We guard industrial parks and substations at night, and our own workshop will build and maintain the machines.
We need a wheeled security patrol robot that drives a set route outdoors and sends pictures to the guardroom.

1. Volume is 50 a year. Aim for €18,000 each in parts and labour, and €5,000 of tooling for the whole machine.
2. At most 850 mm long, 700 mm wide and 1,200 mm high, whichever way the cameras point, and at most 90 kg.
3. Patrol at 1 m/s or more on asphalt, gravel and grass. Turn on the spot, climb and hold on a 20 degree ramp, and cross a 50 mm kerb.
4. Run five hours on one charge at an average 300 W, from the 36 V supply that our docks serve.
5. IP55.
6. Carry a zoom day camera, a thermal camera and a searchlight that turn to the same bearing. The day camera sits at least 800 mm up, looks all round without unwinding, and tilts from 25 degrees down to 80 degrees up. Allow for 1 kg of heavier optics. The light gives 5 lx at 50 m.
7. Detect obstacles over 60 degrees ahead, and behind.
8. Follow the magnets on our routes, buried up to 40 mm deep.
9. Dock backwards onto three spring fingers, one above another, 20 mm apart, the middle one 200 mm above ground. They stand 40 mm proud. Allow 40 mm of sideways error. Contacts on the robot must be dead off the dock.
10. An emergency stop at least 500 mm above ground. Brakes that hold without power, and a way for authorised staff to push a dead robot.
11. Hand tools only: reach computer, network units and safety relay without disturbing the cameras, and exchange the camera head as one unit. Any cover over those units must bear a leaning hand, 300 N.

---

**What ramp, kerb and turn ask of a wheel**

I size the drive at the 90 kg limit, which is 221 N a wheel on four wheels. The 20 degree ramp asks 90 × 9.81 × sin 20° × 0.155 m / 4 = 11.7 N m each. To mount a 50 mm kerb, a 310 mm wheel lifts its load about an edge 114 mm ahead of its axle: 221 × 0.114 = 25 N m.

Castors would be cheap, but small ones stall on gravel and kerbs. Steered wheels that can also turn on the spot need up to four more drives. So all four wheels are driven and the robot skids round. With a 360 mm wheelbase, a 480 mm track and a grip of 0.7, a spin asks 0.7 × 221 × 180/240 × 0.155 = 18 N m. With a wheelbase as long as the track it would be 24 N m. The short wheelbase therefore stays within a 20 N m rating, and 50 mm remains between the tyres.

Each wheel gets a 200 W servo motor on a 40:1 gearbox: 0.64 × 40 = 25.6 N m before losses, rated at 20, with a 35 N m peak under the gearbox's 40. At 3,000 rpm the robot does 1.2 m/s.

**Gearmotors that cannot lie nose to nose**

Inside its side plates the hull leaves 154 mm from wall to centre line. A 130 mm motor in line would leave 24 mm for its gearbox. Right-angle gearboxes stand the motors upright in the four corners, and the battery takes the middle.

The wheel doesn't hang on the gearbox. A turned 6061 housing holds two 6005 bearings at 43 mm centres, with the wheel's middle 29 mm outside the outer one. That bearing carries 221 × 72/43 = 370 N at rest, or 1.1 kN in a 3 g kerb drop. In a spin, the side force of 155 N at the tread adds 155 × 155/43 = 560 N. The 42CrMo4 axle plugs into the gearbox's hollow output. At 35 N m its hub key carries 3.5 kN on a flank of about 16 × 2.5 mm, or 88 MPa, and the 6061 hub yields at about 240.

**A dry box, with the battery leaving from below**

Panels on an open frame would give long seams to seal. I fold floor and sides from one 3 mm 5052 sheet and weld in two bulkheads and a flat rim. Sponge rings, squeezed from 6 to 4 mm, seal end panels, belly plate and skirt. Bolted inside, 8 mm side plates carry axle housings and gearboxes, so the thin tub is spared.

Five hours at 300 W is 1,500 Wh; a 36 V, 50 Ah pack holds 1,800. At 16 kg it belongs low down. It hangs on four ears of its own and leaves through the floor, which costs a set of blocks and a jack at each exchange.

**Electronics ahead of the pedestal**

One deck round the pedestal would trap the electronics under the head. The deck is split 120 mm ahead of centre. Ten screws free the front part, and beneath it lie computer, network units, converter, contactor and safety relay, all screwed from above. Under 300 N the 3 mm hatch bends 1 to 2 mm between its front and rear screws, 198.5 mm apart. Much of it lies under the shallow plastic plinth, though, which takes the hand first. The rear screws stand on the deck frame's crossbar, 44 × 4 mm, whose own sag has still to be worked out. The control board and the pan axis board lie under the fixed deck and are harder to reach.

**Eyes at 970 mm, on a column of their own**

The visible pedestal could carry the head, but then its joints would set the aim. An 80 × 3 mm tube does the work instead. About 14 kg of head and drive, 0.5 m above its foot, gives 206 N m at 3 g, and 206,000 / 13,460 mm³ = 15 MPa. Beside the weld at its foot 6061-T6 yields at about 115 MPa; fatigue there has to be worked out. The pedestal is then a cover that carries only the stop button and the key switch. It is printed in PA12, and the antennas can stand inside it.

When the barrels look up, their tails reach 212 mm below the tilt axis, and the pedestal's top lies at 732 mm. A head set close above its pan bearings would have that axis at 880 mm, and the tails would pass the pedestal's rear corners with only 171 − 56 − 112 = 3 mm to spare, where they could crush a finger. So the pan spindle is 90 mm longer, and so is the rain collar round it: 970 − 212 − 732 = 26 mm stays free, enough for a finger. At 3 g, 10 kg on the spindle, 180 mm above the upper pan bearing, loads that bearing with 294 × (180 + 43) / 43 = 1.5 kN, against a 6007's static rating of about 10 kN.

**Turning the head and holding it still**

Direct drives would need brakes or current to hold. Pan and tilt each get the same drive: a NEMA 17 stepper, a 2:1 belt and a 40-tooth bronze worm wheel, 80:1 in all. At 1 A the motor gives about 0.33 N m, so 27 N m before losses; with some 40% left after worm and belt, the 6 N m rating is reasonable at low speed; at 800 rpm, which a pan of 60 degrees a second asks, it has to be checked on the motor's curve. Tilt asks for less: 4 kg of loaded barrels and 1 kg of extra optics, taken 60 mm ahead of the axis, make 2.9 N m. The worm's lead angle is 4.8 degrees, so friction should hold the head without power.

Pan turns endlessly on two 6007 bearings. An 18-circuit slip ring and a hollow spindle pass power and network. The leads of both barrels run through the hollow tilt shaft, with a loop for its travel.

**Camera, light and glass**

Day camera and searchlight sit in two barrels, one each side, so both tilt bearings carry about the same load. The thermal core looks out of the centre housing, so it pans but doesn't tilt. Six LEDs in parabolic cells should give 20,000 cd, or 20,000 / 50² = 8 lx at 50 m. A clear film heater demists the camera's window.

**Finding the route and the dock**

The magnet sensor hangs under the floor with its face 96 mm above ground. It reads to 150 mm, which leaves 54 mm of soil. Six sonars stand at 14 degree steps across the front, and two look back.

Three nickel-plated copper strips, 110 mm long and 14 mm high, lie at 20 mm pitch with the middle one 202 mm up. They sit about 10 mm inside the skirt's rear edge, where the 40 mm fingers reach them. A relay keeps them dead until the dock feeds its coil.

**Stopping**

The stop button cuts the pan and tilt motors at once. The wheels ramp down, and after 1 s the contactor drops and spring brakes close: 0.5 × 40 = 20 N m a wheel, 1.7 times the ramp's demand if all four grip. A sprung key releases them for pushing, fed from the robot or from a tow socket.

**Making fifty a year**

The tooling aim rules out injection moulds. Hull, skirt and deck are laser-cut 5052. The pedestal and barrels, with their undercuts and ribs, are sintered PA12. Both plinth halves are formed in ASA over one shared tool. The centre housing would need a 6.7 kg block if milled from solid, so it is sand cast in A356 and milled on its seats. The seats of the wheel and pan bearings are turned in 6061. Tyres, gearmotors, worm wheels, cameras and battery are bought.

**Order of building**

Hull and skirt are welded and coated bare, then take their nuts. Axle cartridges and gearmotors follow, then drivers, tray, column, skirt, deck and end panels. The head is built and leak tested on the bench, and goes onto the column with two dowels and four screws. Pedestal, front units, hatch, battery and wheels close the job.

**Check against the brief**

- Cost and tooling: not costed, which has to be done before release. Folded sheet, printed covers, one shared drive design and bought units serve them.
- Size: met. 596 mm wide; 750 mm long, about 765 with the head's sweep; 1,085 mm high, about 1,145 at the worst tilt.
- Mass: not shown. The parts as drawn come to 81 kg; cables may bring it to 83 and heavier optics to 84, which leaves 6 kg for scanner and bumper. To be weighed with both.
- Speed: met, 1.2 m/s. Ramp: met. With only 91 N of grip on the uphill pair (see below), the downhill wheels need (302 − 91) × 0.155 / 2 = 16 of their 20 N m, and the brakes hold 349 N against 302. Turning: met on torque; grip to be tested. Kerb: the front wheels need 25 N m of their peak 35. Once they are up, the rear ones carry 883 × (180 + (339 − 155) × 50 / 360) / 360 / 2 = 252 N each and ask 29 N m before the drive's own reaction loads them further, too close to call met, so that is to be tested. The chassis has no suspension, so on rough ground one wheel can go light; traction there is to be tested.
- Run time: met with a new pack, six hours at 300 W. It must be exchanged before it falls under 1,500 / 1,800 = 83%; what it gives in frost has to be worked out.
- IP55: to be tested.
- Camera height: met, 970 mm. Tilt: met, −30 to +90 degrees. All-round view: met at every tilt, with the barrels' tails 26 mm or more off the pedestal.
- Same bearing: met. The thermal camera's fixed elevation is the price of a simple centre housing.
- Extra optics: met on torque. Light: to be tested.
- Obstacles: met ahead, 70 degrees between the outer sonars' axes, which lie 295 mm up; low obstacles and rear cover to be tested. Halting for a person is missed: the sonars could overlook someone lying in the way. In the stop circuit's 1 s the robot can roll 1.2 × 1 / 2 = 0.6 m, or 1.2 m before the brakes close if the ramp-down fails, which no bumper within the 850 mm length can give, so a laser scanner low on the front must halt it before it touches. Behind, where the dock's fingers leave 40 − 10 = 30 mm, a touch-sensitive bumper must halt it within its give, and the robot must back slowly enough for that. Three things have to be worked out for these two. A level beam 150 mm up meets a 20 degree ramp 150 / tan 20° = 412 mm beyond its foot, inside those 0.6 m, so the scanner would halt the robot before a ramp that it has to climb. A halt through the stop circuit ends only at the reset button, which nobody presses on patrol. And the bumper has to lie as low as the tyres, which end 6 mm inside the skirt's rear edge, yet leave the charging contacts free. That the scanner doesn't take tall grass for a person is to be tested.
- Magnets: met, 54 mm. Docking: met, with 55 mm of strip each side; height on loaded tyres to be tested. Contacts dead off the dock: met, by the relay.
- Stop button: met, 615 mm. Pushing: possible while the key is held over; the force it takes through the 40:1 gearboxes is to be tested.
- Holding by the worms under vibration, and pitching if power fails at speed: to be tested. Rear wheels about to lift no longer brake, which leaves the front pair's 2 × 20 / 0.155 = 258 N. The gearboxes' drag adds to that: if they lose a fifth, it makes 258 / 0.8 = 323 N. At 81 kg, nose down on the ramp, that tips the robot if its centre of gravity lies above 81 × 9.81 × cos 20° × 180 / 323 = 416 mm. Wheels and drives, battery, hull with covers and electronics, and head put it at about (29 × 180 + 16 × 197 + 22 × 300 + 14 × 890) / 81 = 339 mm, which is to be checked by weighing. Brakes of 0.6 N m would tip the robot from 347 mm, which is too near. Much weaker ones than 0.5 N m wouldn't hold the ramp: at 90 kg the uphill pair carries only 883 × (180 × cos 20° − 339 × sin 20°) / 360 = 130 N there and grips with 0.7 × 130 = 91 N, which with the downhill pair's 258 N makes 349 N against the 302 N asked.
- Service: met for the units under the hatch and for the head, once the pedestal's shells are off. The head's own Ethernet switch sits inside on the drive plate; how to reach it without disturbing the cameras has to be worked out. Hatch load: to be tested, with the hand on the plinth.

The model below still lacks the front scanner and the rear bumper. I hold back its release until both are in.

design.py (build123d, millimetres) builds the pieces and their assembly, and ends with product, the parts list, where each made piece names the folder of its shop programs. Its other words: bodies: what moves as one, the first standing still; joins: how the copies of a body hold; joints: a tree, each at 0 in the pose drawn; couples: gears, screws, belts and cables; rolls: how it runs on the floor; cables: drawn only; order: each copy with the way it comes from, and how far; show: about six seconds of the product at work; along: threaded on before the wire is fixed; yearly: how many are made in a year; spec: the ratings, loads, sizes and flows of such a product; drives: what moves each axis; tools: tool points with their payload; tolerances: datums, sizes and fits that matter, by piece. Part 1 of 5:

FILE: design.py
"""Four-wheeled, skid-steered security patrol robot with a twin-barrel pan-tilt head. Its front is toward -y."""

import math
from collections import defaultdict
from copy import deepcopy
from functools import cache
from itertools import accumulate

from build123d import *


# ---- Standards
PITCH = {3: 0.5, 4: 0.7, 5: 0.8, 6: 1, 8: 1.25, 10: 1.5}  # ISO 261, coarse
CLEAR = {3: 3.4, 4: 4.5, 5: 5.5, 6: 6.6, 8: 9}  # ISO 273, medium
TAP_DRILL = {3: 2.5, 4: 3.3, 5: 4.2, 6: 5, 8: 6.8, 10: 8.5}
CLINCH_HOLE = {4: 5.4, 5: 6.4}
STANDOFF_HOLE = {3: 4.2, 4: 7.1}
INSERT_L = {3: 5, 4: 6, 5: 8}
KEY_SEAT = {6: (6, 3.5, 2.8), 8: (7, 4, 3.3)}  # DIN 6885: height, depth in the shaft, depth in the hub
PANEL_HOLE = 22.3  # IEC 60947-5-1
LEAD_IN = 0.5
EDGE_BREAK = 0.3  # on the cut edges of sheet that a hand meets
SLIP = 0.03  # comes off the shaft in a slip fit
PRESS = 0.01  # interference at a bearing: k6 under the inner ring, M7 round the outer, so the bearings have C3 clearance
BOARD_T, BOARD_HOLE, BOARD_POST = 1.6, 3.2, 8
# Gaskets, tapes and O-rings are drawn at their free size, into what squeezes them.
GASKET_T, SQUEEZE = 1, 0.2  # solid rubber is squeezed by a fifth
SPONGE_T, SPONGE_GAP, SPACER_D = 3, 2, 8  # sponge is squeezed by a third, down to spacers or a rebate
THICK_SPONGE_T, THICK_GAP = 6, 4  # on the welded hull, whose faces stray further
TAPE_T, TAPE_GAP = 1.5, 1
WASHER_T, BLIND_THREAD, SHORT_THREAD = 1, 6.2, 5
SHIM_T = 1
SMALL_GROOVE, LARGE_GROOVE = (19.8, 22.5, 1.5), (38.8, 41.5, 1.5)  # radii and depth, for O-rings 40 x 2 and 78 x 2

# ---- Wheels
TYRE_D, TYRE_W, LUG_H, LUG_W, LUGS = 310, 116, 8, 18, 20
WHEELBASE, TRACK = 360, 480
AXLE_Z = TYRE_D / 2
RIM_T, RIM_WELL_R, RIM_SEAT_R, RIM_HALF_W, RIM_BEND = 2, 70, 76.2, 48, 4  # the bead seat of a 6 in rim, for tyres 12 x 5.00-6
RIM_LIP_R = RIM_SEAT_R + 11
RIM_STEP = (17, 26, 43)  # along the axle: end of the well, start and end of the bead seat
RIM_PILOT, RIM_PCD, RIM_HEAD_HOLE, BEAD_GRIP = 60, 96, 14, 1.4
VALVE_D, VALVE_Z, VALVE_STEM_D, VALVE_BEND, VALVE_TIP = 10, 11, 7.7, 15, 44  # a bent TR87 valve and its rim hole

# ---- Axle cartridge, along the axle from the hull's outer face
SPIGOT_D, SPIGOT_L, HOUSING_FLANGE_D, HOUSING_FLANGE_T, HOUSING_D, HOUSING_L = 56, 10.5, 94, 10, 60, 61
HOUSING_PCD, GEARBOX_PILOT = 76, 50
BEARING_D, BEARING_OD, BEARING_W = 25, 47, 12  # 6005
BEARING_SEAT, BEARING_BORE, BEARING_AT = BEARING_D + PRESS, BEARING_OD - PRESS, (-3, 40)
SHOULDER_BORE, SEAL_OD, SEAL_W = 39, 42, 7
FLANGE_GROOVE = (28.3, 45, GASKET_T * (1 - SQUEEZE))  # radii and depth of the gasket's bed
AXLE_IN, AXLE_STEP, AXLE_DRIVE_D, AXLE_LAND_D, AXLE_HUB_D = -48, -7, 18, 30, 20
HUB_AT, HUB_L, HUB_D, HUB_BOSS_D, HUB_PILOT_L = 63, 30, 118, 40, 6
AXLE_KEY_L, AXLE_KEYS = 22, (-31, 78)
MOTOR_AT, MOTOR_FACE, MOTOR_PCD, MOTOR_L, MOTOR_BODY_L, MOTOR_CAP_D = -92, 60, 70, 130, 108, 54

# ---- Hull
HULL_W, HULL_L, HULL_Z, HULL_H = 330, 640, 110, 228
TUB_T, TUB_R, SHEET_T, SHEET_R = 3, 4, 2, 2.5
HULL_TOP, FLOOR_Z = HULL_Z + HULL_H, HULL_Z + TUB_T
BULKHEAD_AT = -SHEET_T - THICK_GAP - TUB_T  # its inner face, from the end panel's outer face
TUB_L, TUB_H = HULL_L + 2 * BULKHEAD_AT, HULL_H - TUB_T
TUB_FLANGE, RIM_EAVE = 25, 6  # the hull rim's overhang at the sides and at the ends
DOORWAY, DOORWAY_Z, PANEL_GASKET_W = (280, 172), 124, 12  # the opening in each bulkhead
PANEL_FLANGE = 30
CHEEK_PLAY = 0.4  # between each cheek and the hull, for the folds and the powder coat
PANEL_TABS, TAB_W, TAB_PLAY = (-144, -48, 48, 144), 20, 1  # they hook into the hull rim
LIP_SCREWS = [(x, 19) for x in (-108, -74, 74, 108)]  # across, and up from the hull's underside
CHEEK_SCREWS = [(HULL_L / 2 - 22, z) for z in (160, 205)]  # between tyre and skirt, where a key reaches them
RAIL_SCREWS = [(s * 179, y) for s in (-1, 1) for y in (-90, 35, 160)]  # under the deck frame's opening
BROW_SCREWS, BROW_Y = (-107, 8, 107), HULL_L / 2 - 18  # under the hatch, between the units on the sill
STERN_SCREWS = [(x, BROW_Y) for x in (-130, 0, 130)]  # on the hull gasket's rear run, driven upward through the rear doorway
HUB_FLANGE_T = (TRACK - HULL_W) / 2 - RIM_T - HUB_AT
LAMPS = [(s * 96, 87) for s in (-1, 1)]
LAMP_FLANGE_D, LAMP_FLANGE_T, LAMP_CUP_D, LAMP_CUP_L, LAMP_D, LAMP_SEAT, LAMP_SQUARE = 72, 4, 36, 16, 30, -4, 42
LAMP_GLAND = (15, LAMP_SEAT - 1.5)  # diameter and floor, for an O-ring 10 x 2
SONAR_R, SONAR_W, SONAR_Z, SONAR_H, SONAR_D = 237, 326, 156, 68, 40
SONARS, SONAR_FAN, SONAR_UP = 6, 14, 29
SONAR_ANGLES = [(k - (SONARS - 1) / 2) * SONAR_FAN for k in range(SONARS)]
SONAR_SCREWS = [(s * 111, z) for s in (-1, 1) for z in (8, 47)]
SONAR_CENTRE = 5 - math.sqrt(SONAR_R**2 - (SONAR_W / 2) ** 2)
GROMMET_HOLE, DRAIN_D = 12, 4
CHARGE_Z, CHARGE_BLOCK, CHARGE_WINDOW, CHARGE_SCREWS = 92, (150, 80, 10), (104, 58), (132, 60)
STRIP, STRIP_PITCH, STRIP_STUDS, STRIP_SINK, CHARGE_REBATE = (110, 14, 3), 20, 80, 2, (120, 74)
CHARGE_SINK = (10, 4)  # diameter and depth of the counterbores that keep the screws below the strips
FUSE_BOX, FUSE_FLANGE, FUSE_SCREWS, FUSE_COVER_H, FUSE_AT = (110, 44, 30), (140, 60, 4), (127, 44), 16, (0, 182)
SWITCH_AT, RESET_AT, SOCKET_AT, VENT_AT, TOW_AT = (-115, 105), (-115, 62), (115, 105), (115, 62), (115, 191)
REAR_SONARS = [(s * 115, 155) for s in (-1, 1)]
WALL = 3  # printed and formed covers

# ---- Skirt, deck and plinth. An octagon is: half width, then half width and distance of its front and of its rear edge.
FACET_RUN = 2.32  # length a corner facet gains for each millimetre of width
SKIRT_LOW, SKIRT_LOW_Z = (258, (158, 404), (208, 338)), 333  # on the bends' axes
SKIRT_HIGH, SKIRT_HIGH_Z = (203, (118, 337), (163, 271)), 404.9
SILL_T, SILL_Z, SILL_OPENING = 3, HULL_TOP + THICK_GAP, (340, 584)
SILL_TOP, SILL_EDGE, SILL_LEDGE = SILL_Z + SILL_T, -222, (148, -140)  # under the hatch the sill reaches back to the motors, and past them as two ledges
UNIT_EAR = (12, 3)  # reach, thickness
SILL_UNITS = {  # bought units that lie across the sill: place, size
    "Converter": ((-50, -278), (64, 100, 30)),
    "Safety relay": ((57, -257), (24, 80, 40)),
    "Contactor": ((57, -293), (44, 56, 34)),
}
UNIT_SHELF = [(112, -242, 3), (112, -258, 4), (128, -258, 6), (170, -160, 10), (170, -144, 4)]  # one half of its plan, which passes the hatch
UNIT_SHELF_T, BOBBINS, BOBBIN_H, BOBBIN_STUD = 3, [(s * x, y) for s in (-1, 1) for x, y in ((121, -249), (160, -153))], 8, 10  # its rubber mounts
UNIT_SHELF_Z = SILL_TOP + BOBBIN_H
SHELF_UNITS = {  # bought units that lie across that shelf: place, size
    "Computer": ((4, -193), (96, 130, 42)),
    "Ethernet switch": ((-117, -180), (70, 60, 26)),
    "Wireless bridge": ((115, -173), (56, 64, 24)),
    "Inertial unit": ((104, -222), (24, 40, 16)),
}
BRACKETS = [(5, 26), (6, -74), (6, 74), (7, -26)]  # under the front of the deck frame: facet, and place along its top edge
BRACKET_W, BRACKET_LEGS, BRACKET_DOWN, BRACKET_PITCH = 38, (20, 15), 11, 22
FRAME_Z, FRAME_T, FRAME_W, DECK_T, DECK_LAP = 408, 4, 22, 3, 3.5
DECK_Z = FRAME_Z + FRAME_T + SPONGE_GAP
SEAM_Y, SEAM_GAP, SEAM_X = -120, 0.6, 65  # ahead of the pedestal, deck and plinth lift off together as a hatch
SEAM_ROWS, DECK_SIDE, DECK_FRONT, DECK_REAR = (SEAM_Y - FRAME_W / 2, SEAM_Y + FRAME_W / 2), 195.5, -329.5, 263.5
DECK_SCREWS = [(s * x, y) for x, y in ((36, DECK_FRONT), (108, DECK_FRONT), (154, -234), *[(DECK_SIDE, y) for y in (*SEAM_ROWS, 20, 165)], (147, DECK_REAR), (49, DECK_REAR)) for s in (-1, 1)]
DECK_SCREWS += [(s * SEAM_X, SEAM_ROWS[1]) for s in (-1, 1)]  # under the plinth
HATCH_SCREWS = [(s * SEAM_X, SEAM_ROWS[0]) for s in (-1, 1)]  # through plinth and hatch
FRAME_SCREWS = DECK_SCREWS + HATCH_SCREWS
PLINTH, PLINTH_H, PLINTH_BEVEL = (184, (108, 244), (150, 216)), 12, 12
PLINTH_RUN, PLINTH_TRIM = 1.6, 1.2  # the trim takes the feather edge off its rim
PLINTH_Z = DECK_Z + DECK_T
PLINTH_SCREWS = [(s * x, y) for s in (-1, 1) for x, y in ((75, -205), (55, -80), (120, 180))]
WELL_W, WELL_Y, PLINTH_WELL_Y = 144, (4, 113), (-22, 113)  # openings under the pedestal
ANTENNAS = [(-45, -10), (45, -10)]

# ---- Frame, battery and tray
PAN_Y = 65
PLATE_T, PLATE_L, PLATE_Z, PLATE_BEAM = 8, 450, 118, 76
PLATE_X = HULL_W / 2 - TUB_T - PLATE_T
PLATE_SCREWS = [(0, 155), (-34, 300), (138, 300)]
CROSS_W, CROSS_H, CROSS_TOP, CROSS_SPAN, CROSS_END_PITCH, CROSS_THREAD = 20, 30, 392, 110, 16, 15
FOOT_SCREWS = (-50, 0, 50)
COLUMN_D, COLUMN_WALL, COLUMN_FLANGE_T, COLUMN_TOP, COLUMN_FOOT, COLUMN_BORE = 80, 3, 8, 592, (130, 136), 40
COLUMN_SHIMS, CAP_DOWEL_L = 4, 20  # a robot takes from none to eight shims
COLUMN_CAP = [(40, -56, 10), (68, -10, 10), (68, 26, 10), (40, 46, 10)]  # one half of its plan
COLUMN_L = COLUMN_TOP - CROSS_TOP - 2 * COLUMN_FLANGE_T
CAP_SCREWS, CAP_DOWELS, CAP_HEAD_HOLE = [(s * x, y) for s in (-1, 1) for x, y in ((44, 32), (50, -22))], [(-58, -3), (58, -3)], 11  # the head lifts off here as a unit
BATTERY, BATTERY_EAR, BATTERY_EAR_X, PAD = (250, 230, 174), (22, 140), 89, (30, 220, SPONGE_T)  # an ear: width, reach
TERMINAL_BOX, TERMINAL_Z, TERMINAL_SOCKET = (64, 30), (50, 100), (44, 20, 10)  # on the pack's rear face, with its socket downward
BELLY, BELLY_T = [(152, -158, 20), (152, 158, 20), (56, 158, 12), (56, 232, 20)], 4  # one half of its plan
BELLY_OPENING, HAND_HOLE = (256, 234), (76, 205)  # the hand hole at the plug: width, reach
BELLY_SCREWS = [(s * x, y) for s in (-1, 1) for x, y in ((57, -131), (141, -131), (141, 0), (141, 131), (57, 131), (25, 221))]
STRAP_X, STRAP_W, STRAP_FOOT, STRAP_STUD, STUD_X, MOUNT_X, MOUNT_Y, MOUNT_H = 105, 60, 141, 131, 117, 127, 90, 15
STRAP_H = BATTERY[2] - TUB_T + SPONGE_GAP + SHEET_T
CLIPS, CLIP_EYE = [(-79, 205), (148, 205)], 6  # on the side plates, for the front drivers' leads
TRAY, TRAY_LIP = (300, 290), 14
TRAY_Z = FLOOR_Z + STRAP_H + MOUNT_H
CONTROL_BOARD, CONTROL_AT = (100, 84), (70, -90)
AXIS_BOARD, AXIS_AT = (84, 76), (-62, -90)
BOARD_EDGE = 4.5
CONTROL_PLUGS = {"supply": (-28, 36), "head": (-6, 36), "pan": (44, 16), "inertial": (12, 36), "rear": (30, 36), "computer": (-44, 0), "drives": (-28, -36), "lamps": (-12, -36), "guide": (4, -36), "sonars": (26, -36),
                 "battery": (44, 1), "stop": (44, -13), "release": (-40, -8)}
AXIS_PLUGS = {"supply": (5, -32), "thermal": (-12, -32), "encoder": (24, -32), "stepper": (24, 32), "lamp": (6, 32), "camera": (-12, 32), "motor": (36, -17)}
DRIVER, DRIVER_AT, DRIVER_SCREWS = (110, 70, 32), (68, 263), 50
DRAINS = [(0, s * DRIVER_AT[1]) for s in (-1, 1)]
GUIDE, GUIDE_Y, GUIDE_SCREWS = (170, 26, 14), -215, 150

# ---- Pedestal: sizes at its foot and at its top
PEDESTAL_Z, PEDESTAL_H = PLINTH_Z + PLINTH_H, 303
BREAST_HALF, BREAST_Y, BACK_HALF, BACK_Y, PEDESTAL_R = (90, 49), (-108, -7), (104, 76), (119, 152), 9
STEP_LINE = [(-48, 0), (3, 216), (40, 250), (62, PEDESTAL_H)]  # the step between breast and back: y, height
STEP_BLEND = 2.5
SHELL_SCREWS = [(92, 42), (77, 197)]  # x, height
LEDGE_SCREWS, PEDESTAL_LEDGE = [(-80, -36), (80, -36)], 72  # inside, ahead of the leaning wall
FOOT_LUGS, FOOT_LUG_W, FOOT_LUG_H = [(-55, 162), (55, 162)], 18, 40  # outside, behind the overhang
PEDESTAL_SCREWS = LEDGE_SCREWS + FOOT_LUGS
BUTTON_Y, BUTTON_Z, BUTTON_L, KEY_DOWN = 156, 186, 36, 55  # the stop button, 615 above the ground, and the brake release key below it
BUTTON_POD, POD_DEPTH, BUTTON_RIBS = 60, 30, (40, 10)  # their pod; its ribs' distance from them, and depth
EAR_Y, EAR_Z, EAR_SIZE, EAR_X = 112, 238, (42, 52), 89

# ---- Worm drive, shared by pan and tilt: the wheel turns about Z, the worm lies along X
MODULE, TEETH, WORM_PITCH_D, WORM_L, BACKLASH = 1.5, 40, 18, 26, 0.05
CENTRES = (MODULE * TEETH + WORM_PITCH_D) / 2
WHEEL_W, WHEEL_HUB_D, WHEEL_HUB, WHEEL_KEY_L = 10, 40, 20, 18
BLOCK_L, BLOCK_W, BLOCK_H, BLOCK_FOOT, BLOCK_FLOOR = 60, 30, 40, 24, 12
BLOCK_ENDS = (-BLOCK_L / 2 - SHIM_T, BLOCK_L / 2)  # the cheek under the cap is thicker by the shims
JOURNAL_D, JOURNAL_OD, JOURNAL_W = 8, 22, 7  # 608
JOURNAL_SEAT, JOURNAL_BORE = JOURNAL_D + PRESS / 2, JOURNAL_OD - PRESS
WORM_NECK_D, WORM_END, SHAFT_FLAT = 11.5, 53, 0.5
BLOCK_SCREWS = [(s * 15, 8) for s in (-1, 1)]
CHEEK_HOLES = [(s * 11, z) for s in (-1, 1) for z in (11, -17)]
MOTOR_PLATE_T, BELT_CENTRES, BELT_TAKE_UP, PULLEY_AT = 4, 39.5, 2, 37
STEPPER_W, STEPPER_L, STEPPER_HOLES, STEPPER_PILOT = 42, 48, 31, 22  # NEMA 17
PULLEY_TEETH = (40, 20)
MESH_HOLE = 6.8  # oversize, so that the block can be set for backlash
ENCODER_D, ENCODER_T, PAN_ENCODER_EARS, TILT_ENCODER_EARS, PAN_ENCODER_FEET, TILT_ENCODER_FEET = 50, 10, 60, 74, 7, 2
CODE_HUB, CODE_SCREW_AT, CODE_CLOCK = (3, 15), 12.5, {"pan": -90, "tilt": 115}
TETHER = (53, 59, 0.5)  # the spring ring on which an encoder hangs: bore, outside, thickness

# ---- Neck, up from the top of the pan plate
PAN_Z, PAN_POSE = 724, 10
PAN_PLATE_T, PAN_SPIGOT_H, PAN_PLATE_BORE = 10, 3, 50
PAN_PLATE = [(43, -56, 10), (43, 1, 8), (68, 1, 6), (68, 26, 10), (40, 57, 10)]  # one half of its plan
PILLARS, PILLAR_D, PILLAR_THREAD = [(-58, 12), (58, 12), (-30, -46), (30, -46)], 14, 17
PILLAR_SEAT, PAN_FOOT_T = (10, 3), 8  # diameter and depth of the counterbores that centre the pillars' spigots
PAN_FOOT_TOP = COLUMN_TOP + COLUMN_SHIMS * SHIM_T + PAN_FOOT_T
PILLAR_L = PAN_Z - PAN_PLATE_T - PAN_FOOT_TOP
BASE_FOOT_D, BASE_BLOCK, BASE_CORNER_D, BASE_BLOCK_Z, BASE_TOP_D, BASE_H = 84, 80, 106, (20, 52), 72, 70
BASE_PCD, BASE_ANGLES, BASE_THREAD = 73, (20, 160, 230, 310), 12
BREATHER_Z, NECK_HOLE = 36, BASE_FOOT_D + 4.8
UPSTAND_D, UPSTAND_H = 100, 3  # round the neck hole: it lifts the V-ring's lip out of the water on the roof
UPSTAND_TOP = PEDESTAL_H + UPSTAND_H
PAN_BEARING_D, PAN_BEARING_OD, PAN_BEARING_W, PAN_BEARING_AT = 35, 62, 14, (PAN_SPIGOT_H, 46)  # 6007
PAN_BEARING_SEAT, PAN_BEARING_BORE = PAN_BEARING_D + PRESS, PAN_BEARING_OD - PRESS
PAN_SEAL_D, PAN_SEAL_OD, PAN_SHOULDER_BORE = 40, 55, 52
PAN_SPAN = PAN_BEARING_AT[1] - PAN_BEARING_AT[0] - PAN_BEARING_W
AIR_D, AIR_Z = 4, PAN_BEARING_AT[1] - PAN_SPAN / 2  # cross holes in spindle and spacers lead the head's air to the breather
SPINDLE_HEAD_D, SPINDLE_TOP, SPINDLE_PILOT, SPINDLE_PCD, SPINDLE_THREAD = 48, 171, (20, 9), 31, 13
SPINDLE_TAIL_D, SPINDLE_END, SPINDLE_BORE = 16, -113, 10
SPINDLE_DOWEL, SPINDLE_DOWEL_DEPTH = (SPINDLE_PCD / 2, 0), 5  # it clocks the head
PAN_WHEEL_AT = -PAN_PLATE_T - BLOCK_FOOT
COLLAR_D, COLLAR_H, COLLAR_T = 88, 119, 3
SLIP_RING_D, SLIP_RING_PCD = 22, 35

# ---- Head, from the crossing of the pan and tilt axes
TILT_Z, TILT_RANGE = 970, (-30, 90)  # so high that the barrels' tails stay 25 mm off the pedestal (ISO 13854)
HEAD_L, HEAD_H, HEAD_R, HEAD_Y, HEAD_HALF = 160, 140, 25, -5, 55
HEAD_WALL, HEAD_INNER_R, DRAFT = 6, 36, 1.5
HEAD_GROOVE, HEAD_GASKET_PLAY = (-1, 3), 0.2  # the walls of the gasket's groove in each end plate, out from the frame's opening
HEAD_SEAT_D, HEAD_SEAT, HEAD_FLOOR, HEAD_FLOOR_W = 60, TILT_Z - PAN_Z - SPINDLE_TOP - COLLAR_T, 61, 44
HEAD_SCREWS = [(HEAD_Y + s * 68, t * 58) for s in (-1, 1) for t in (-1, 1)]
HEAD_DOWELS, DOWEL_D, DOWEL_L = [(HEAD_Y + 73, 50), (HEAD_Y - 60, -63)], 3, 12
HEAD_THREAD, DOWEL_DEPTH = 10, 7
END_T, END_CHAMFER, END_BOSS_D, END_BOSS = 8, 2, 62, 22
NOSE_BASE, NOSE_FACE, NOSE_L, NOSE_SCREWS, NOSE_EYE_D = (108, 120), (74, 86), 25, (92, 82), 26
CORE_WINDOW, CORE_EARS, CORE_SEAT, CORE_ROOM_D = 44, 52, 8, 70
LID, LID_T, LID_OPENING, LID_REBATE = (113, 108), 4, (84, 93), (96, 106)
LID_SCREWS = [(s * 51.5, z) for s in (-1, 1) for z in (-46, 0, 46)]
HEAD_SWITCH, HEAD_SWITCH_SCREWS, HEAD_SWITCH_AT = (22, 44, 20), 28, (HEAD_Y, -48)
SHAFT_D, SHAFT_BORE, SHAFT_HUB_D, SHAFT_HUB_AT, SHAFT_END, SHAFT_THREAD_D = 30, 11, 22, 79, 111, 20
SHAFT_PORT_AT, SHAFT_PORT_D, SHAFT_PORT_L, SHAFT_KEY_L, SHAFT_CLOCK = -4, 10, 34, 14, 225
TILT_WHEEL_AT = HEAD_HALF - BLOCK_FOOT
TILT_HUB_L, TILT_HUB_D, TILT_HUB_FLANGE, TILT_HUB_PILOT, TILT_HUB_PCD = 23, 78, (3, 9), 36, 63
HUB_NOSE_D, HUB_NOSE_L, HUB_NOSE_BORE, HUB_SEAT = 32, 10.5, 25.3, 3  # the nose runs in the tilt seal; the seat meets the shaft's step
FREE_SEAT, WAVE_GAP = BEARING_D - PRESS, 1  # g6: the encoder plate slides off with its bearing
STOP_RING_D, STOP_RING_T, STOP_RING_AT, STOP_LUG, STOP_R, STOP_ANGLE, STOP_PIN = 46, 6, -37.5, (42, 10), 37, 80, (8, 32)
STOP_FLAT, STOP_CLOCK = 12.6, SHAFT_CLOCK - sum(TILT_RANGE) / 2
CARRIER_Y, CARRIER_L, CARRIER_H, CARRIER_FOOT, CARRIER_BOARD = -58, 91, 82, 26, 48
CARRIER_SCREWS = [(CARRIER_Y + 17, s * 28) for s in (-1, 1)]

# ---- Barrels, along the optical axis from the tilt axis
BARREL_X, BARREL_FRONT, BARREL_BACK = 171, 118, -150
BARREL_ROWS = [(82, BARREL_FRONT), (79, 92), (71, 52), (67, 0), (63, -80), (56, BARREL_BACK)]  # radius, place
HOOD_FRONT, FAIRING_END = 132, -140
FAIRING = (66, [(HOOD_FRONT, 112, 26), (104, 113, 28), (78, 99, 28), (-35, 91, 26), (FAIRING_END, 59, 18)])  # angle from outboard; place, height, half width
LOBES = [(132, [(HOOD_FRONT, 102, 12), (104, 101, 13), (20, 66, 10)]),
         (226, [(HOOD_FRONT, 95, 11), (104, 94, 12), (30, 66, 9)]),
         (-36, [(HOOD_FRONT, 98, 12), (104, 96, 13), (50, 79, 13), (-135, 61, 11)])]
HOOD_BACK = 88  # the hood is a collar that ends in a step
CHEEK = [(-42, 29), (-72, -30), (-142, -24), (-142, 26), (-60, 52), (HOOD_BACK + 8, 64), (HOOD_BACK + 8, 46)]  # the scoop's raised rear edge and its brow: place, height
CHEEK_PROUD = 9
BUNG_D, BUNG_HEAD_D, BUNG_SEAT, BUNG_CATCH, BUNG_ARM_W, BUNG_PLAY = 40, 45, 60, 43, 8, 0.3  # the socket spanner's way to the lock nut
BUNG_GROOVE = (55.5, 58.2, 36.9)  # from, to, root, for an O-ring 36 x 2
PORT_AT, PORT_D = -118, 13
LAND_X = BARREL_X - SHAFT_HUB_AT - TILT_HUB_FLANGE[1]
LAND_T, LAND_RECESS_D = 10, 50
TAIL_ROWS = [(56, 0), (52, -22), (43, -45), (27, -60)]
TAIL_PCD, TAIL_OPENING_D, TAIL_FLANGE_T = 94, 72, 5
TAIL_WELL_D, TAIL_NOTCH_AT = 7, -20  # the screws' wells open outward where the skin over them is still 2 thick
BEZEL_D, BEZEL_T, BEZEL_PCD, BEZEL_BOSS_D, BEZEL_BOSS_L, APERTURE_D = 162, 4, 154, 136, 7, 106
BEZEL_GROOVE = (-4.8, -2.1, 1.45)  # from, to, depth, for an O-ring 133 x 2
GLOW_D, GLOW_H, GLOW_WALL = 147, 12, 2.5
RING_BOARD, RETAINER_PCD, RETAINER_D, RETAINER_T, RETAINER_THREAD = (116, 140), 127, 134, 3, 6
LEAD_AT, LEAD_D = (0, -RETAINER_PCD / 2), 3.5
WINDOW_D, WINDOW_T = 116, 5
WINDOW_AT = GASKET_T * (1 - SQUEEZE) - BEZEL_BOSS_L
WINDOW_SEAT = WINDOW_AT + WINDOW_T + GASKET_T * (1 - SQUEEZE)
LENS_D, FUNNEL_D, FUNNEL_L, FUNNEL_CONE = 74, 112, 17, 12
YOKE_SCREWS, YOKE_W, YOKE_TOP, YOKE_GAP, SHELF_Y, SHELF_W, SHELF_L = (80, 56), 94, 35, 62, -46, 50, 108
CAMERA_SCREWS, FILM_T, FILM_LEAD_AT = (-64, -96), 0.2, (0, -50)
CUP_DEPTH, CUP_FLOOR, FIN_D, FIN_ROOT_D, FIN_PITCH, FINS = 31, 6, 72, 48, 6, 4
LAMP_BOARD_D, CELL_PITCH, LAMP_BOARD_PCD, LAMP_LEAD_AT = 102, 34, 86, (0, -44)
CELL_FOCUS, CELL_DEPTH, LED_H, HEAT_PAD_T = 2.2, 27, 0.6, 0.5


# ======== Sketches and features that many pieces share


def polar(radius, angle):
    return radius * math.cos(math.radians(angle)), radius * math.sin(math.radians(angle))


def circle_of(pcd, count, start=0):
    return [polar(pcd / 2, start + 360 * k / count) for k in range(count)]


def corners(width, height, at=(0, 0)):
    return [(at[0] + s * width / 2, at[1] + t * height / 2) for s, t in ((-1, -1), (1, -1), (1, 1), (-1, 1))]


def board_holes(size, at=(0, 0)):
    return corners(size[0] - 2 * BOARD_EDGE, size[1] - 2 * BOARD_EDGE, at)


def pair(at, span):
    return [(at[0], at[1] + s * span / 2) for s in (-1, 1)]


def outline(points):
    """A polygon; a corner with a third number is rounded by it."""
    with BuildSketch() as sketch:
        Polygon(*[p[:2] for p in points], align=None)
        for x, y, radius in (p for p in points if len(p) == 3):
            fillet(sketch.vertices().sort_by_distance((x, y, 0))[0], radius)
    return sketch.sketch


def symmetric(half):
    return outline(half + [(-x, *rest) for x, *rest in half[::-1]])


def rounded(width, height, radius, at=(0, 0)):
    with BuildSketch() as sketch:
        with Locations(at):
            RectangleRounded(width, height, radius)
    return sketch.sketch


def bent(points, thickness, radius):
    """The section of a folded sheet: one face runs through the points, and the metal lies to their left."""
    ways = [(Vector(b) - Vector(a)).normalized() for a, b in zip(points, points[1:])]
    near, far = [], []
    for point, before, after in zip(points, [ways[0], *ways], [*ways, ways[-1]]):
        across = Vector(point) + Vector(0, 0, 1).cross(before + after) * (thickness / (1 + before.dot(after)))
        turn = before.cross(after).Z
        near.append((*point, radius + thickness * (turn > 0)) if abs(turn) > 1e-6 else point)
        far.append((across.X, across.Y, radius + thickness * (turn < 0)) if abs(turn) > 1e-6 else (across.X, across.Y))
    return outline(near + far[::-1])


def octagon(size, grow=0, run=FACET_RUN):
    """The corners of the skirt's plan, anticlockwise from the front of its +x side, with every side moved out by grow."""
    side, points = size[0] + grow, []
    for way, (end, length) in ((1, size[2]), (-1, size[1])):
        end, length = end + grow * (math.hypot(1, run) - 1) / run, length + grow
        kink = length - (side - end) * run
        points += [(way * x, way * y) for x, y in ((side, kink), (end, length), (-end, length), (-side, kink))]
    return [points[-1], *points[:-1]]


def broken(profile):
    """A half section (radius, z); a corner with a third number is chamfered by it."""
    points = []
    for before, point, after in zip([profile[-1], *profile], profile, [*profile[1:], profile[0]]):
        for other in (before, after) if len(point) == 3 else ():
            share = point[2] / math.dist(point[:2], other[:2])
            points.append((point[0] + (other[0] - point[0]) * share, point[1] + (other[1] - point[1]) * share))
        if len(point) == 2:
            points.append(point)
    return points


def grooved(outside, start, end, root):
    return [(outside / 2, start), (root / 2, start), (root / 2, end), (outside / 2, end)]


def sleeve(bore, outside, length, groove=None, edge=0.3):
    return [(bore / 2, 0, edge), (outside / 2, 0, edge), *(grooved(outside, *groove) if groove else ()), (outside / 2, length, edge), (bore / 2, length, edge)]


def turned(profile, mode=Mode.ADD):
    revolve(Plane.XZ * outline(broken(profile)), Axis.Z, mode=mode)


def pad(sketch, start, end, plane=Plane.XY, mode=Mode.ADD):
    extrude(plane.offset(start) * sketch, end - start, dir=plane.z_dir, mode=mode)


def pocket(sketch, start, end, plane=Plane.XY):
    pad(sketch, start, end, plane, Mode.SUBTRACT)


def discs(spots, diameter):
    with BuildSketch() as sketch:
        with Locations(*spots):
            Circle(diameter / 2)
    return sketch.sketch


def bosses(spots, diameter, start, end, plane=Plane.XY):
    pad(discs(spots, diameter), start, end, plane)


def holes(spots, diameter, start, end, plane=Plane.XY):
    pocket(discs(spots, diameter), start, end, plane)


def face_groove(inner, outer, depth, z=0, plane=Plane.XY):
    with BuildSketch() as ring:
        Circle(outer)
        Circle(inner, mode=Mode.SUBTRACT)
    pocket(ring.sketch, z, z + depth, plane)


def sponge_frame(outside, opening, screws=(), thickness=SPONGE_T):
    """A sponge gasket, with a hole for a spacer at each screw."""
    with BuildPart() as gasket:
        pad(outside, 0, thickness)
        pocket(opening, 0, thickness)
        if screws:
            holes(screws, SPACER_D + 0.2, 0, thickness)
    return gasket.part


def drill_depth(size, depth):
    return depth + 3 * PITCH[size]


def tapped(spots, size, face, depth, plane=Plane.XY):
    """Blind threads from the face at that height: down the plane's normal, or up it if depth is negative."""
    holes(spots, size, face, face - depth, plane)
    holes(spots, TAP_DRILL[size], face, face - math.copysign(drill_depth(size, abs(depth)), depth), plane)


def key_slot(width, length, at=0):
    with BuildSketch() as sketch:
        with Locations((0, at)):
            SlotOverall(length, width, rotation=90)
    return sketch.sketch


def key_seat(shaft_d, width, length, at):
    """A seat for a parallel key on the +X side of a shaft along Z."""
    pocket(key_slot(width, length, at), shaft_d / 2 - KEY_SEAT[width][1], shaft_d / 2 + 1, Plane.YZ)


def keyway_top(bore, width):
    return bore / 2 + KEY_SEAT[width][2]


def keyway(bore, width, start, end):
    top = keyway_top(bore, width)
    pocket(outline(corners(top, width, (top / 2, 0))), start, end)


CENTRE = [(0, 0)]


# ======== Hull


def axle_bolts():
    return [(s * WHEELBASE / 2 + y, AXLE_Z + z) for s in (-1, 1) for y, z in circle_of(HOUSING_PCD, 4, 45)]


def driver_spots():
    return corners(2 * DRIVER_AT[0], 2 * DRIVER_AT[1])


BATTERY_SCREWS, STRAP_STUDS = corners(2 * BATTERY_EAR_X, 2 * STRAP_STUD), corners(2 * STUD_X, 2 * STRAP_STUD)


def belly_opening():
    """It is notched for the pack's four ears. The hand hole passes the terminal box, so the pack goes in one way round only."""
    with BuildSketch() as opening:
        add(rounded(*BELLY_OPENING, 4))
        add([rounded(BATTERY_EAR[0] + 4, 2 * BATTERY_EAR[1] + 4, 5, (s * BATTERY_EAR_X, 0)) for s in (-1, 1)])
        add(rounded(*HAND_HOLE, 10, (0, HAND_HOLE[1] / 2)))
    return opening.sketch


@cache
def make_hull_tub():
    """Floor and sides in one sheet. Two bulkheads and the rim are seal welded to it."""
    half = HULL_W / 2
    with BuildPart() as tub:
        pad(bent([(-half, TUB_H), (-half, 0), (half, 0), (half, TUB_H)], TUB_T, TUB_R), -TUB_L / 2, TUB_L / 2, Plane.XZ)
        holes(pair((0, 0), WHEELBASE), SPIGOT_D + 1, -half, half, Plane((0, 0, AXLE_Z - HULL_Z), (0, 0, -1), (1, 0, 0)))
        holes([(y, z - HULL_Z) for y, z in axle_bolts() + PLATE_SCREWS], CLEAR[6], -half, half, Plane.YZ)
        holes([(s * y, z) for s in (-1, 1) for y, z in CHEEK_SCREWS], CLINCH_HOLE[4], -half, half, Plane.YZ)
        pocket(belly_opening(), 0, TUB_T)  # the battery's hatch
        holes(BELLY_SCREWS, CLINCH_HOLE[5], 0, TUB_T)
        holes(STRAP_STUDS, 5, 0, TUB_T)
        holes([spot for at in driver_spots() for spot in pair(at, DRIVER_SCREWS)], CLEAR[4], 0, TUB_T)
        holes([(s * GUIDE_SCREWS / 2, GUIDE_Y) for s in (-1, 1)], CLINCH_HOLE[4], 0, TUB_T)
        holes([(0, GUIDE_Y), *DRAINS], GROMMET_HOLE, 0, TUB_T)
    return tub.part


def doorway(grow=0):
    return rounded(DOORWAY[0] + 2 * grow, DOORWAY[1] + 2 * grow, 6 + grow, (0, DOORWAY_Z))


@cache
def make_bulkhead():
    """It closes an end of the tub, and gives the panel's gasket one flat seat all round."""
    with BuildPart() as bulkhead:
        pad(symmetric([(HULL_W / 2, 0, TUB_R + TUB_T), (HULL_W / 2, TUB_H)]), 0, TUB_T)
        pocket(doorway(), 0, TUB_T)
        holes(LIP_SCREWS, CLINCH_HOLE[4], 0, TUB_T)
    return bulkhead.part


SILL_SCREWS = RAIL_SCREWS + [(x, -BROW_Y) for x in BROW_SCREWS]


@cache
def make_hull_rim():
    """One flat ring on tub and bulkheads, so that the hull gasket's seat has no joint. Its eaves are slotted for the panels' tabs."""
    slot = SHEET_T + TAB_PLAY
    with BuildPart() as rim:
        with BuildSketch():
            RectangleRounded(HULL_W + 2 * TUB_FLANGE, HULL_L + 2 * RIM_EAVE, 20)
            RectangleRounded(HULL_W - 2 * (TUB_T - 1), SILL_OPENING[1], 10, mode=Mode.SUBTRACT)
            with Locations(*[spot for x in PANEL_TABS for spot in pair((x, 0), HULL_L - slot)]):
                Rectangle(TAB_W + 2 * TAB_PLAY, slot, mode=Mode.SUBTRACT)
        extrude(amount=TUB_T)
        holes(SILL_SCREWS, CLINCH_HOLE[5], 0, TUB_T)
        holes(STERN_SCREWS, CLEAR[5] + 1, 0, TUB_T)
    return rim.part


@cache
def make_panel_gasket():
    """The panel's own screws lie outside it, in blind nuts."""
    return sponge_frame(doorway(PANEL_GASKET_W), doorway(), thickness=THICK_SPONGE_T)


@cache
def make_belly_plate():
    """A cover only: with it off the pack still hangs on its ears. It is unplugged, then lowered on a jack, with the robot on blocks."""
    with BuildPart() as plate:
        pad(symmetric(BELLY), 0, BELLY_T)
        holes(BELLY_SCREWS, CLEAR[5] + 0.5, 0, BELLY_T)
    return plate.part


@cache
def make_belly_gasket():
    return sponge_frame(symmetric(BELLY), belly_opening(), BELLY_SCREWS, THICK_SPONGE_T)


@cache
def end_panel():
    """Its outer face lies on z = 0, with y up from the hull's underside. Two cheeks are folded back, and tabs stand on its top edge."""
    half, top = HULL_W / 2 + CHEEK_PLAY + SHEET_T, TUB_H - TUB_T  # below the rim's weld
    with BuildPart() as panel:
        pad(bent([(half, -PANEL_FLANGE), (half, 0), (-half, 0), (-half, -PANEL_FLANGE)], SHEET_T, SHEET_R), 0, -top, Plane.XZ)
        for x in PANEL_TABS:
            pad(rounded(TAB_W, 2 * (HULL_H - top), 1, (x, top)), -SHEET_T, 0)
        holes(LIP_SCREWS, CLEAR[4] + 0.5, -SHEET_T, 0)
        holes([(z, y - HULL_L / 2) for y, z in CHEEK_SCREWS], CLEAR[4] + 0.5, -half, half, Plane.YZ)
    return panel.part


@cache
def make_front_panel():
    with BuildPart() as panel:
        add(end_panel())
        holes([(x, SONAR_Z + z) for x, z in SONAR_SCREWS], CLEAR[4] + 0.5, -SHEET_T, 0)
        holes([(0, SONAR_Z + SONAR_UP)], GROMMET_HOLE, -SHEET_T, 0)
        holes(LAMPS, LAMP_CUP_D + 0.6, -SHEET_T, 0)
        holes([spot for at in LAMPS for spot in corners(LAMP_SQUARE, LAMP_SQUARE, at)], CLINCH_HOLE[4], -SHEET_T, 0)
    return panel.part


@cache
def make_rear_panel():
    """Only slack leads tie it to the hull. With the wheels on, it drops 6 out of the rim's slots and is drawn back under the skirt's edge."""
    with BuildPart() as panel:
        add(end_panel())
        pocket(rounded(*CHARGE_WINDOW, 5, (0, CHARGE_Z)), -SHEET_T, 0)
        holes(corners(*CHARGE_SCREWS, (0, CHARGE_Z)), CLINCH_HOLE[4], -SHEET_T, 0)
        holes([SWITCH_AT, RESET_AT, SOCKET_AT, TOW_AT, *REAR_SONARS], PANEL_HOLE, -SHEET_T, 0)
        holes([VENT_AT], 8.3, -SHEET_T, 0)
        pocket(rounded(FUSE_BOX[0] + 1, FUSE_BOX[1] + 1, 3, FUSE_AT), -SHEET_T, 0)
        holes(corners(*FUSE_SCREWS, FUSE_AT), CLINCH_HOLE[4], -SHEET_T, 0)
    return panel.part


LAMP_BEZEL = [(5, -LAMP_CUP_L), (LAMP_CUP_D / 2, -LAMP_CUP_L, 1), (LAMP_CUP_D / 2, 0), (LAMP_FLANGE_D / 2, 0), (LAMP_FLANGE_D / 2, LAMP_FLANGE_T, 1.5),
              (LAMP_D / 2 + 0.25, LAMP_FLANGE_T, 2), (LAMP_D / 2 + 0.25, LAMP_SEAT), (LAMP_GLAND[0] / 2, LAMP_SEAT), (LAMP_GLAND[0] / 2, LAMP_GLAND[1]), (5, LAMP_GLAND[1])]


@cache
def make_headlamp_bezel():
    with BuildPart() as bezel:
        turned(LAMP_BEZEL)
        face_groove(*SMALL_GROOVE)
        holes(corners(LAMP_SQUARE, LAMP_SQUARE), CLEAR[4], 0, LAMP_FLANGE_T)
    return bezel.part


def sonar_seats():
    """The floor of each transducer's recess, facing out."""
    return [Plane((x * (SONAR_R - 4), SONAR_UP, SONAR_CENTRE + z * (SONAR_R - 4)), (0, 1, 0), (x, 0, z)) for z, x in (polar(1, a) for a in SONAR_ANGLES)]


def sonar_bow(inset):
    """One flat facet for each transducer; the outer two run on to the band's ends."""
    reach, last = SONAR_R - inset, SONAR_ANGLES[-1]
    creases = [polar(reach / math.cos(math.radians(SONAR_FAN / 2)), angle + SONAR_FAN / 2) for angle in SONAR_ANGLES[:-1]]
    first, end = (polar(reach / math.cos(math.radians(SONAR_FAN)), s * (last + SONAR_FAN)) for s in (-1, 1))
    with BuildSketch() as bow:
        Polygon(*[(x, SONAR_CENTRE + z) for z, x in (end, *creases[::-1], first)], align=None)
        Rectangle(SONAR_W - 2 * inset, SONAR_R, align=(Align.CENTER, Align.MIN), mode=Mode.INTERSECT)
    return bow.sketch


@cache
def make_sonar_housing():
    """A bowed band that fans six transducers over 70 degrees. Its open back lies on the end panel."""
    with BuildPart() as housing:
        pad(sonar_bow(0), 0, -SONAR_H, Plane.XZ)
        pocket(sonar_bow(WALL), -WALL, WALL - SONAR_H, Plane.XZ)
        for seat in sonar_seats():
            bosses(CENTRE, SONAR_D + 6, -2.5, 1.5, seat)
            holes(CENTRE, SONAR_D + 0.6, 0, 5, seat)
            holes(CENTRE, SONAR_D - 6, -3, 0, seat)
        bosses(SONAR_SCREWS, 12, 0, 38)
        holes(SONAR_SCREWS, 5, 0, INSERT_L[4] + 4)
        holes([(0, 2 * DRAIN_D)], DRAIN_D, 0, -WALL, Plane.XZ)
    return housing.part


# ======== Skirt, deck and plinth


def skirt_facets():
    """Each facet's four corners on the bends' axes, and its outward normal."""
    low = [Vector(x, y, 0) for x, y in octagon(SKIRT_LOW)]
    high = [Vector(x, y, SKIRT_HIGH_Z - SKIRT_LOW_Z) for x, y in octagon(SKIRT_HIGH)]
    facets = [[low[k], low[(k + 1) % 8], high[(k + 1) % 8], high[k]] for k in range(8)]
    return [(f, (f[1] - f[0]).cross(f[3] - f[0]).normalized()) for f in facets]


BRACKET_SCREWS = [(s * BRACKET_PITCH / 2, -BRACKET_DOWN) for s in (-1, 1)]


def bracket_seats():
    """On the skirt's inside, where its plane meets the underside of the deck frame, facing out."""
    for k, along in BRACKETS:
        (_, _, right, left), normal = skirt_facets()[k]
        seat = Plane((left + right) / 2 + normal * SHEET_R, right - left, normal)
        yield seat.shift_origin(seat.from_local_coords((along, (FRAME_Z - SKIRT_LOW_Z - seat.origin.Z) / seat.y_dir.Z)))


@cache
def make_skirt_bracket():
    """Welded to the deck frame, and screwed to the skirt after coating, it stiffens the hatch's rim. Only its screws are seen."""
    slope = max(seat.z_dir.get_angle(Vector(0, 0, 1)) for seat in bracket_seats())
    with BuildPart() as bracket:
        pad(bent([polar(BRACKET_LEGS[1], -slope), (0, 0), (-BRACKET_LEGS[0], 0)], SHEET_T, SHEET_R), -BRACKET_W / 2, BRACKET_W / 2, Plane.YZ)
        holes(BRACKET_SCREWS, CLINCH_HOLE[4], -SHEET_T, 0)
    return bracket.part


def skirt_strip(facets):
    """Facets folded from one strip. Front and back are butt welded into the ring."""
    seam, last = 0.33, len(facets) - 1
    with BuildPart() as skirt:
        for k, (points, normal) in enumerate(facets):
            if k in (0, last):
                a, b = (0, 3) if k == 0 else (2, 1)
                out = normal.cross(points[b] - points[a]).normalized() * seam
                points = [p + out if i in (a, b) else p for i, p in enumerate(points)]
            extrude(Face(Wire.make_polygon([p + normal * SHEET_R for p in points])), SHEET_T, dir=normal)
            if k < last:
                low, high = points[1:3]
                edge = Face(Wire.make_polygon([p + normal * r for p, r in ((low, SHEET_R), (high, SHEET_R), (high, SHEET_R + SHEET_T), (low, SHEET_R + SHEET_T))]))
                revolve(edge, Axis(low, high - low), normal.get_angle(facets[k + 1][1]))
    return skirt.part


@cache
def make_skirt_back():
    return skirt_strip(skirt_facets()[:5])


@cache
def make_skirt_front():
    with BuildPart() as skirt:
        add(skirt_strip(skirt_facets()[5:]))
        for seat in bracket_seats():
            holes(BRACKET_SCREWS, CLEAR[4] + 0.5, -1, SHEET_T + 1, seat)
    return skirt.part


def sill_outline():
    """Where the sill's top edge meets the inside of the skirt."""
    rise = SILL_Z + SILL_T - SKIRT_LOW_Z
    lines = [(n.X, n.Y, n.dot(points[0]) + SHEET_R - n.Z * rise) for points, n in skirt_facets()]
    return outline([((c * e - b * f) / (a * e - b * d), (a * f - c * d) / (a * e - b * d), 4) for (a, b, c), (d, e, f) in zip(lines, lines[1:] + lines[:1])])


def ear_screws(units):
    return [(x + s * (size[1] + UNIT_EAR[0]) / 2, y) for (x, y), size in units.values() for s in (-1, 1)]


@cache
def make_sill():
    (ledge, end), side, rear = SILL_LEDGE, SILL_OPENING[0] / 2, SILL_OPENING[1] / 2
    with BuildPart() as sill:
        pad(sill_outline(), 0, SILL_T)
        pocket(symmetric([(ledge, SILL_EDGE, 10), (ledge, end, 10), (side, end, 10), (side, rear, 10)]), 0, SILL_T)
        holes(ear_screws(SILL_UNITS) + BOBBINS, CLINCH_HOLE[4], 0, SILL_T)
        holes(SILL_SCREWS, CLEAR[5] + 1, 0, SILL_T)
        holes(STERN_SCREWS, CLINCH_HOLE[5], 0, SILL_T)
    return sill.part


@cache
def make_hull_gasket():
    with BuildSketch() as opening:
        RectangleRounded(*SILL_OPENING, 10)
        add(discs(ear_screws(SILL_UNITS), 10))  # notches for the sill's nuts
    return sponge_frame(rounded(HULL_W + 2 * TUB_FLANGE, HULL_L - 2 * (SHEET_T + SHEET_R), 20), opening.sketch, SILL_SCREWS + STERN_SCREWS, THICK_SPONGE_T)


@cache
def make_unit_shelf():
    """It lies under the hatch, over the front motors. Its units and its own four nuts are undone from above."""
    with BuildPart() as shelf:
        pad(symmetric(UNIT_SHELF), 0, UNIT_SHELF_T)
        holes(BOBBINS, CLEAR[4] + 0.5, 0, UNIT_SHELF_T)
        holes(ear_screws(SHELF_UNITS), CLINCH_HOLE[4], 0, UNIT_SHELF_T)
    return shelf.part


def deck_outline(inset=0, radius=5):
    return outline([(x, y, radius) for x, y in octagon(SKIRT_HIGH, DECK_LAP - inset)])


def beyond_seam(end, gap=SEAM_GAP / 2):
    """All that lies ahead of the seam (end -1) or behind it (1)."""
    return outline(corners(HULL_L, HULL_L, (0, SEAM_Y + end * (gap + HULL_L / 2))))


def deck_openings():
    with BuildSketch() as openings:
        add(deck_outline(FRAME_W))
        add(outline(corners(HULL_L, 2 * FRAME_W, (0, SEAM_Y))), mode=Mode.SUBTRACT)
        fillet(openings.vertices().filter_by_position(Axis.Y, SEAM_Y - FRAME_W - 1, SEAM_Y + FRAME_W + 1), 5)
    return openings.sketch


@cache
def make_deck_frame():
    with BuildPart() as frame:
        pad(deck_outline(), 0, FRAME_T)
        pocket(deck_openings(), 0, FRAME_T)
        holes(FRAME_SCREWS, 4, 0, FRAME_T)
    return frame.part


@cache
def make_deck_gasket():
    return sponge_frame(deck_outline(), deck_openings(), FRAME_SCREWS)


PLINTH_HOLES = PLINTH_SCREWS + PEDESTAL_SCREWS + HATCH_SCREWS

def deck_half(end):
    with BuildPart() as deck:
        pad(deck_outline(), 0, DECK_T)
        pocket(rounded(WELL_W, WELL_Y[1] - WELL_Y[0], 6, (0, sum(WELL_Y) / 2)), 0, DECK_T)
        holes(DECK_SCREWS, CLEAR[4] + 0.5, 0, DECK_T)
        holes(PLINTH_HOLES, STANDOFF_HOLE[4], 0, DECK_T)
        holes(ANTENNAS, 8.3, 0, DECK_T)
        pad(beyond_seam(end), 0, DECK_T, mode=Mode.INTERSECT)
    return deck.part


@cache
def make_deck():
    return deck_half(1)


@cache
def make_deck_hatch():
    return deck_half(-1)


def plinth_plan(grow):
    return outline([(x, y, 24 + grow) for x, y in octagon(PLINTH, grow, PLINTH_RUN)])


def plinth_body(inset=0, below=0):
    """The plinth as a solid; with inset, what lies that far inside its skin."""
    slope = PLINTH_BEVEL / PLINTH_H
    with BuildPart() as body:
        levels = [(z, -z * slope - inset * math.hypot(1, slope)) for z in (-below, PLINTH_H - inset)]
        loft([Plane.XY.offset(z) * plinth_plan(grow) for z, grow in levels], ruled=True)
        fillet(body.edges().group_by(Axis.Z)[-1], 2 * WALL + 1 - inset)
    return body.part


def plinth_well(grow=0):
    return rounded(WELL_W + 2 * grow, PLINTH_WELL_Y[1] - PLINTH_WELL_Y[0] + 2 * grow, 6 + grow, (0, sum(PLINTH_WELL_Y) / 2))


def plinth_half(end):
    with BuildPart() as plinth:
        add(plinth_body())
        add(plinth_body(WALL, 1), mode=Mode.SUBTRACT)
        pad(plinth_plan(-PLINTH_TRIM), 0, PLINTH_H, mode=Mode.INTERSECT)
        pocket(plinth_well(), 0, PLINTH_H)
        holes(PLINTH_HOLES, CLEAR[4] + 1, 0, PLINTH_H)
        pad(beyond_seam(end), 0, PLINTH_H, mode=Mode.INTERSECT)
    return plinth.part


@cache
def make_plinth_back():
    return plinth_half(1)


@cache
def make_plinth_front():
    return plinth_half(-1)


# ======== Pedestal


def taper(sizes, z):
    return sizes[0] + (sizes[1] - sizes[0]) * z / PEDESTAL_H


def behind_step(shift):
    """Side view of all that lies behind the step, moved back by shift."""
    line = [(y + shift, z) for y, z in STEP_LINE]
    return outline([(line[0][0], -5), (200, -5), (200, PEDESTAL_H + 5), (line[-1][0], PEDESTAL_H + 5), *line[::-1]])


def pedestal_body(inset):
    """A narrow sloping breast, set into a wider back."""
    def sections(halves, short):
        for z in (-bool(inset), PEDESTAL_H - inset):
            front, back = taper(BREAST_Y, z) + inset, taper(BACK_Y, z) - inset - short
            yield Plane.XY.offset(z) * rounded(2 * (taper(halves, z) - inset), back - front, PEDESTAL_R - inset, (0, (front + back) / 2))

    with BuildPart() as body:
        loft(list(sections(BACK_HALF, 0)), ruled=True)
        pad(behind_step(inset), -120, 120, Plane.YZ, Mode.INTERSECT)
        if not inset:
            step = body.faces().filter_by(lambda face: face.normal_at().Y < -0.5)
            fillet(step.edges().filter_by(Axis.X, reverse=True), STEP_BLEND)
        loft(list(sections(BREAST_HALF, 30)), ruled=True)
    return body.part


@cache
def pedestal_shell():
    with BuildPart() as shell:
        add(pedestal_body(0))
        for side in (Plane.YZ, Plane.YZ.rotated((0, 0, 180))):
            at = (EAR_Y * side.x_dir.Y, EAR_Z)
            loft([side.offset(x) * rounded(EAR_SIZE[0] + more, EAR_SIZE[1] + more, 6, at) for x, more in ((EAR_X - 14, 6), (EAR_X, -4))], ruled=True)
        bosses([(0, PAN_Y)], UPSTAND_D, PEDESTAL_H, UPSTAND_TOP)
        add(pedestal_body(WALL), mode=Mode.SUBTRACT)
    return shell.part


def shell_seats():
    """Where the four screws cross the joint between the shells, facing forward."""
    (y0, z0), (y1, z1) = STEP_LINE[:2]
    return [Plane((s * x, y0 + WALL + (y1 - y0) * z / z1, z), (1, 0, 0), (0, z0 - z1, y1 - y0)) for s in (-1, 1) for x, z in SHELL_SCREWS]


def pedestal_plan(side=0):
    """Covers the pedestal's plan, or one side of it."""
    return outline(corners(400, 400, (200 * side, 0)))


BUTTON_FACE = Plane((0, BUTTON_Y, BUTTON_Z), (-1, 0, 0), (0, 1, 0))
POD_HOLES = [(0, 0), (0, -KEY_DOWN)]


def neck_hole():
    holes([(0, PAN_Y)], NECK_HOLE, PEDESTAL_H - WALL - 1, UPSTAND_TOP)


@cache
def make_pedestal_front():
    with BuildPart() as shell:
        add(pedestal_shell())
        pocket(behind_step(WALL), -120, 120, Plane.YZ)
        pocket(pedestal_plan(), 0, TAPE_GAP)
        neck_hole()
        for seat in shell_seats():
            holes(CENTRE, CLEAR[4] + 0.3, -1, WALL + 1, seat)
    return shell.part


@cache
def make_pedestal_back():
    """Bosses at its screws set the gaps in which the tapes are squeezed. A pod between two ribs carries stop button and key switch."""
    def pod_plan(grow, radius):
        return rounded(BUTTON_POD + 2 * grow, BUTTON_POD + KEY_DOWN + 2 * grow, radius, (0, -KEY_DOWN / 2))

    with BuildPart() as fittings:
        for s in (-1, 1):
            pad(outline(corners(40, 300, (s * (PEDESTAL_LEDGE + 20), 0))), 0, WALL + 1)
            rib = BUTTON_Z + s * BUTTON_RIBS[0] - KEY_DOWN * (s < 0)
            pad(outline(corners(2 * BACK_HALF[0], 2 * BUTTON_RIBS[1], (0, taper(BACK_Y, rib) - WALL))), rib - WALL / 2, rib + WALL / 2)
        for seat in shell_seats():
            pad(rounded(24, 14, 5, (math.copysign(5, seat.origin.X), 0)), -14, 1, seat)
        add(pedestal_body(WALL / 2), mode=Mode.INTERSECT)
    with BuildPart() as outside:
        loft([BUTTON_FACE.offset(z) * pod_plan(grow, 12) for z, grow in ((-POD_DEPTH, 6), (0, 0))], ruled=True)
        for x, y in FOOT_LUGS:
            pad(rounded(FOOT_LUG_W, y - BACK_Y[0] + FOOT_LUG_W, 6, (x, (y + BACK_Y[0]) / 2)), 0, WALL + 1)
            toe, heel = y - FOOT_LUG_W / 3, BACK_Y[0] - WALL
            pad(outline([(heel, 0), (toe, 0), (toe, WALL + 1), (heel, FOOT_LUG_H)]), x - WALL, x + WALL, Plane.YZ)
        add(pedestal_body(WALL / 3), mode=Mode.SUBTRACT)
    with BuildPart() as shell:
        add(pedestal_shell())
        add(fittings.part)
        add(outside.part)
        pocket(pod_plan(-WALL, 9), -POD_DEPTH - WALL, -WALL - 1, BUTTON_FACE)
        holes(POD_HOLES, PANEL_HOLE, -WALL - 1, 0, BUTTON_FACE)
        pad(behind_step(WALL + TAPE_GAP), -120, 120, Plane.YZ, Mode.INTERSECT)
        pocket(pedestal_plan(), 0, TAPE_GAP)
        neck_hole()
        bosses(PEDESTAL_SCREWS, 14, 0, WALL)
        holes(PEDESTAL_SCREWS, CLEAR[4] + 1, 0, WALL + 1)
        for seat in shell_seats():
            bosses(CENTRE, 9.6, -WALL, 0, seat)
            holes(CENTRE, 5, -INSERT_L[4] - 4, 1, seat)
    return shell.part


@cache
def make_foot_seal(end):
    with BuildPart() as tape:
        add(pedestal_shell())
        pad(pedestal_plan(), 0, TAPE_T, mode=Mode.INTERSECT)
        pad(behind_step(WALL), -120, 120, Plane.YZ, Mode.INTERSECT if end > 0 else Mode.SUBTRACT)
    return tape.part


@cache
def make_seam_seal(side):
    with BuildPart() as tape:
        add(pedestal_shell())
        pad(behind_step(WALL), -120, 120, Plane.YZ, Mode.INTERSECT)
        pocket(behind_step(WALL + TAPE_T), -120, 120, Plane.YZ)
        pad(pedestal_plan(side), TAPE_T, UPSTAND_TOP + 1, mode=Mode.INTERSECT)
        neck_hole()
    return tape.part


# ======== Wheels

RIM_LINE = [(RIM_PILOT / 2, 0), (RIM_WELL_R, 0), (RIM_WELL_R, RIM_STEP[0]), (RIM_SEAT_R, RIM_STEP[1]), (RIM_SEAT_R, RIM_STEP[2]), (RIM_LIP_R, RIM_HALF_W)]
WHEEL_SCREWS, RIM_SCREWS = circle_of(RIM_PCD, 4, 22.5), circle_of(RIM_PCD, 4, -22.5)
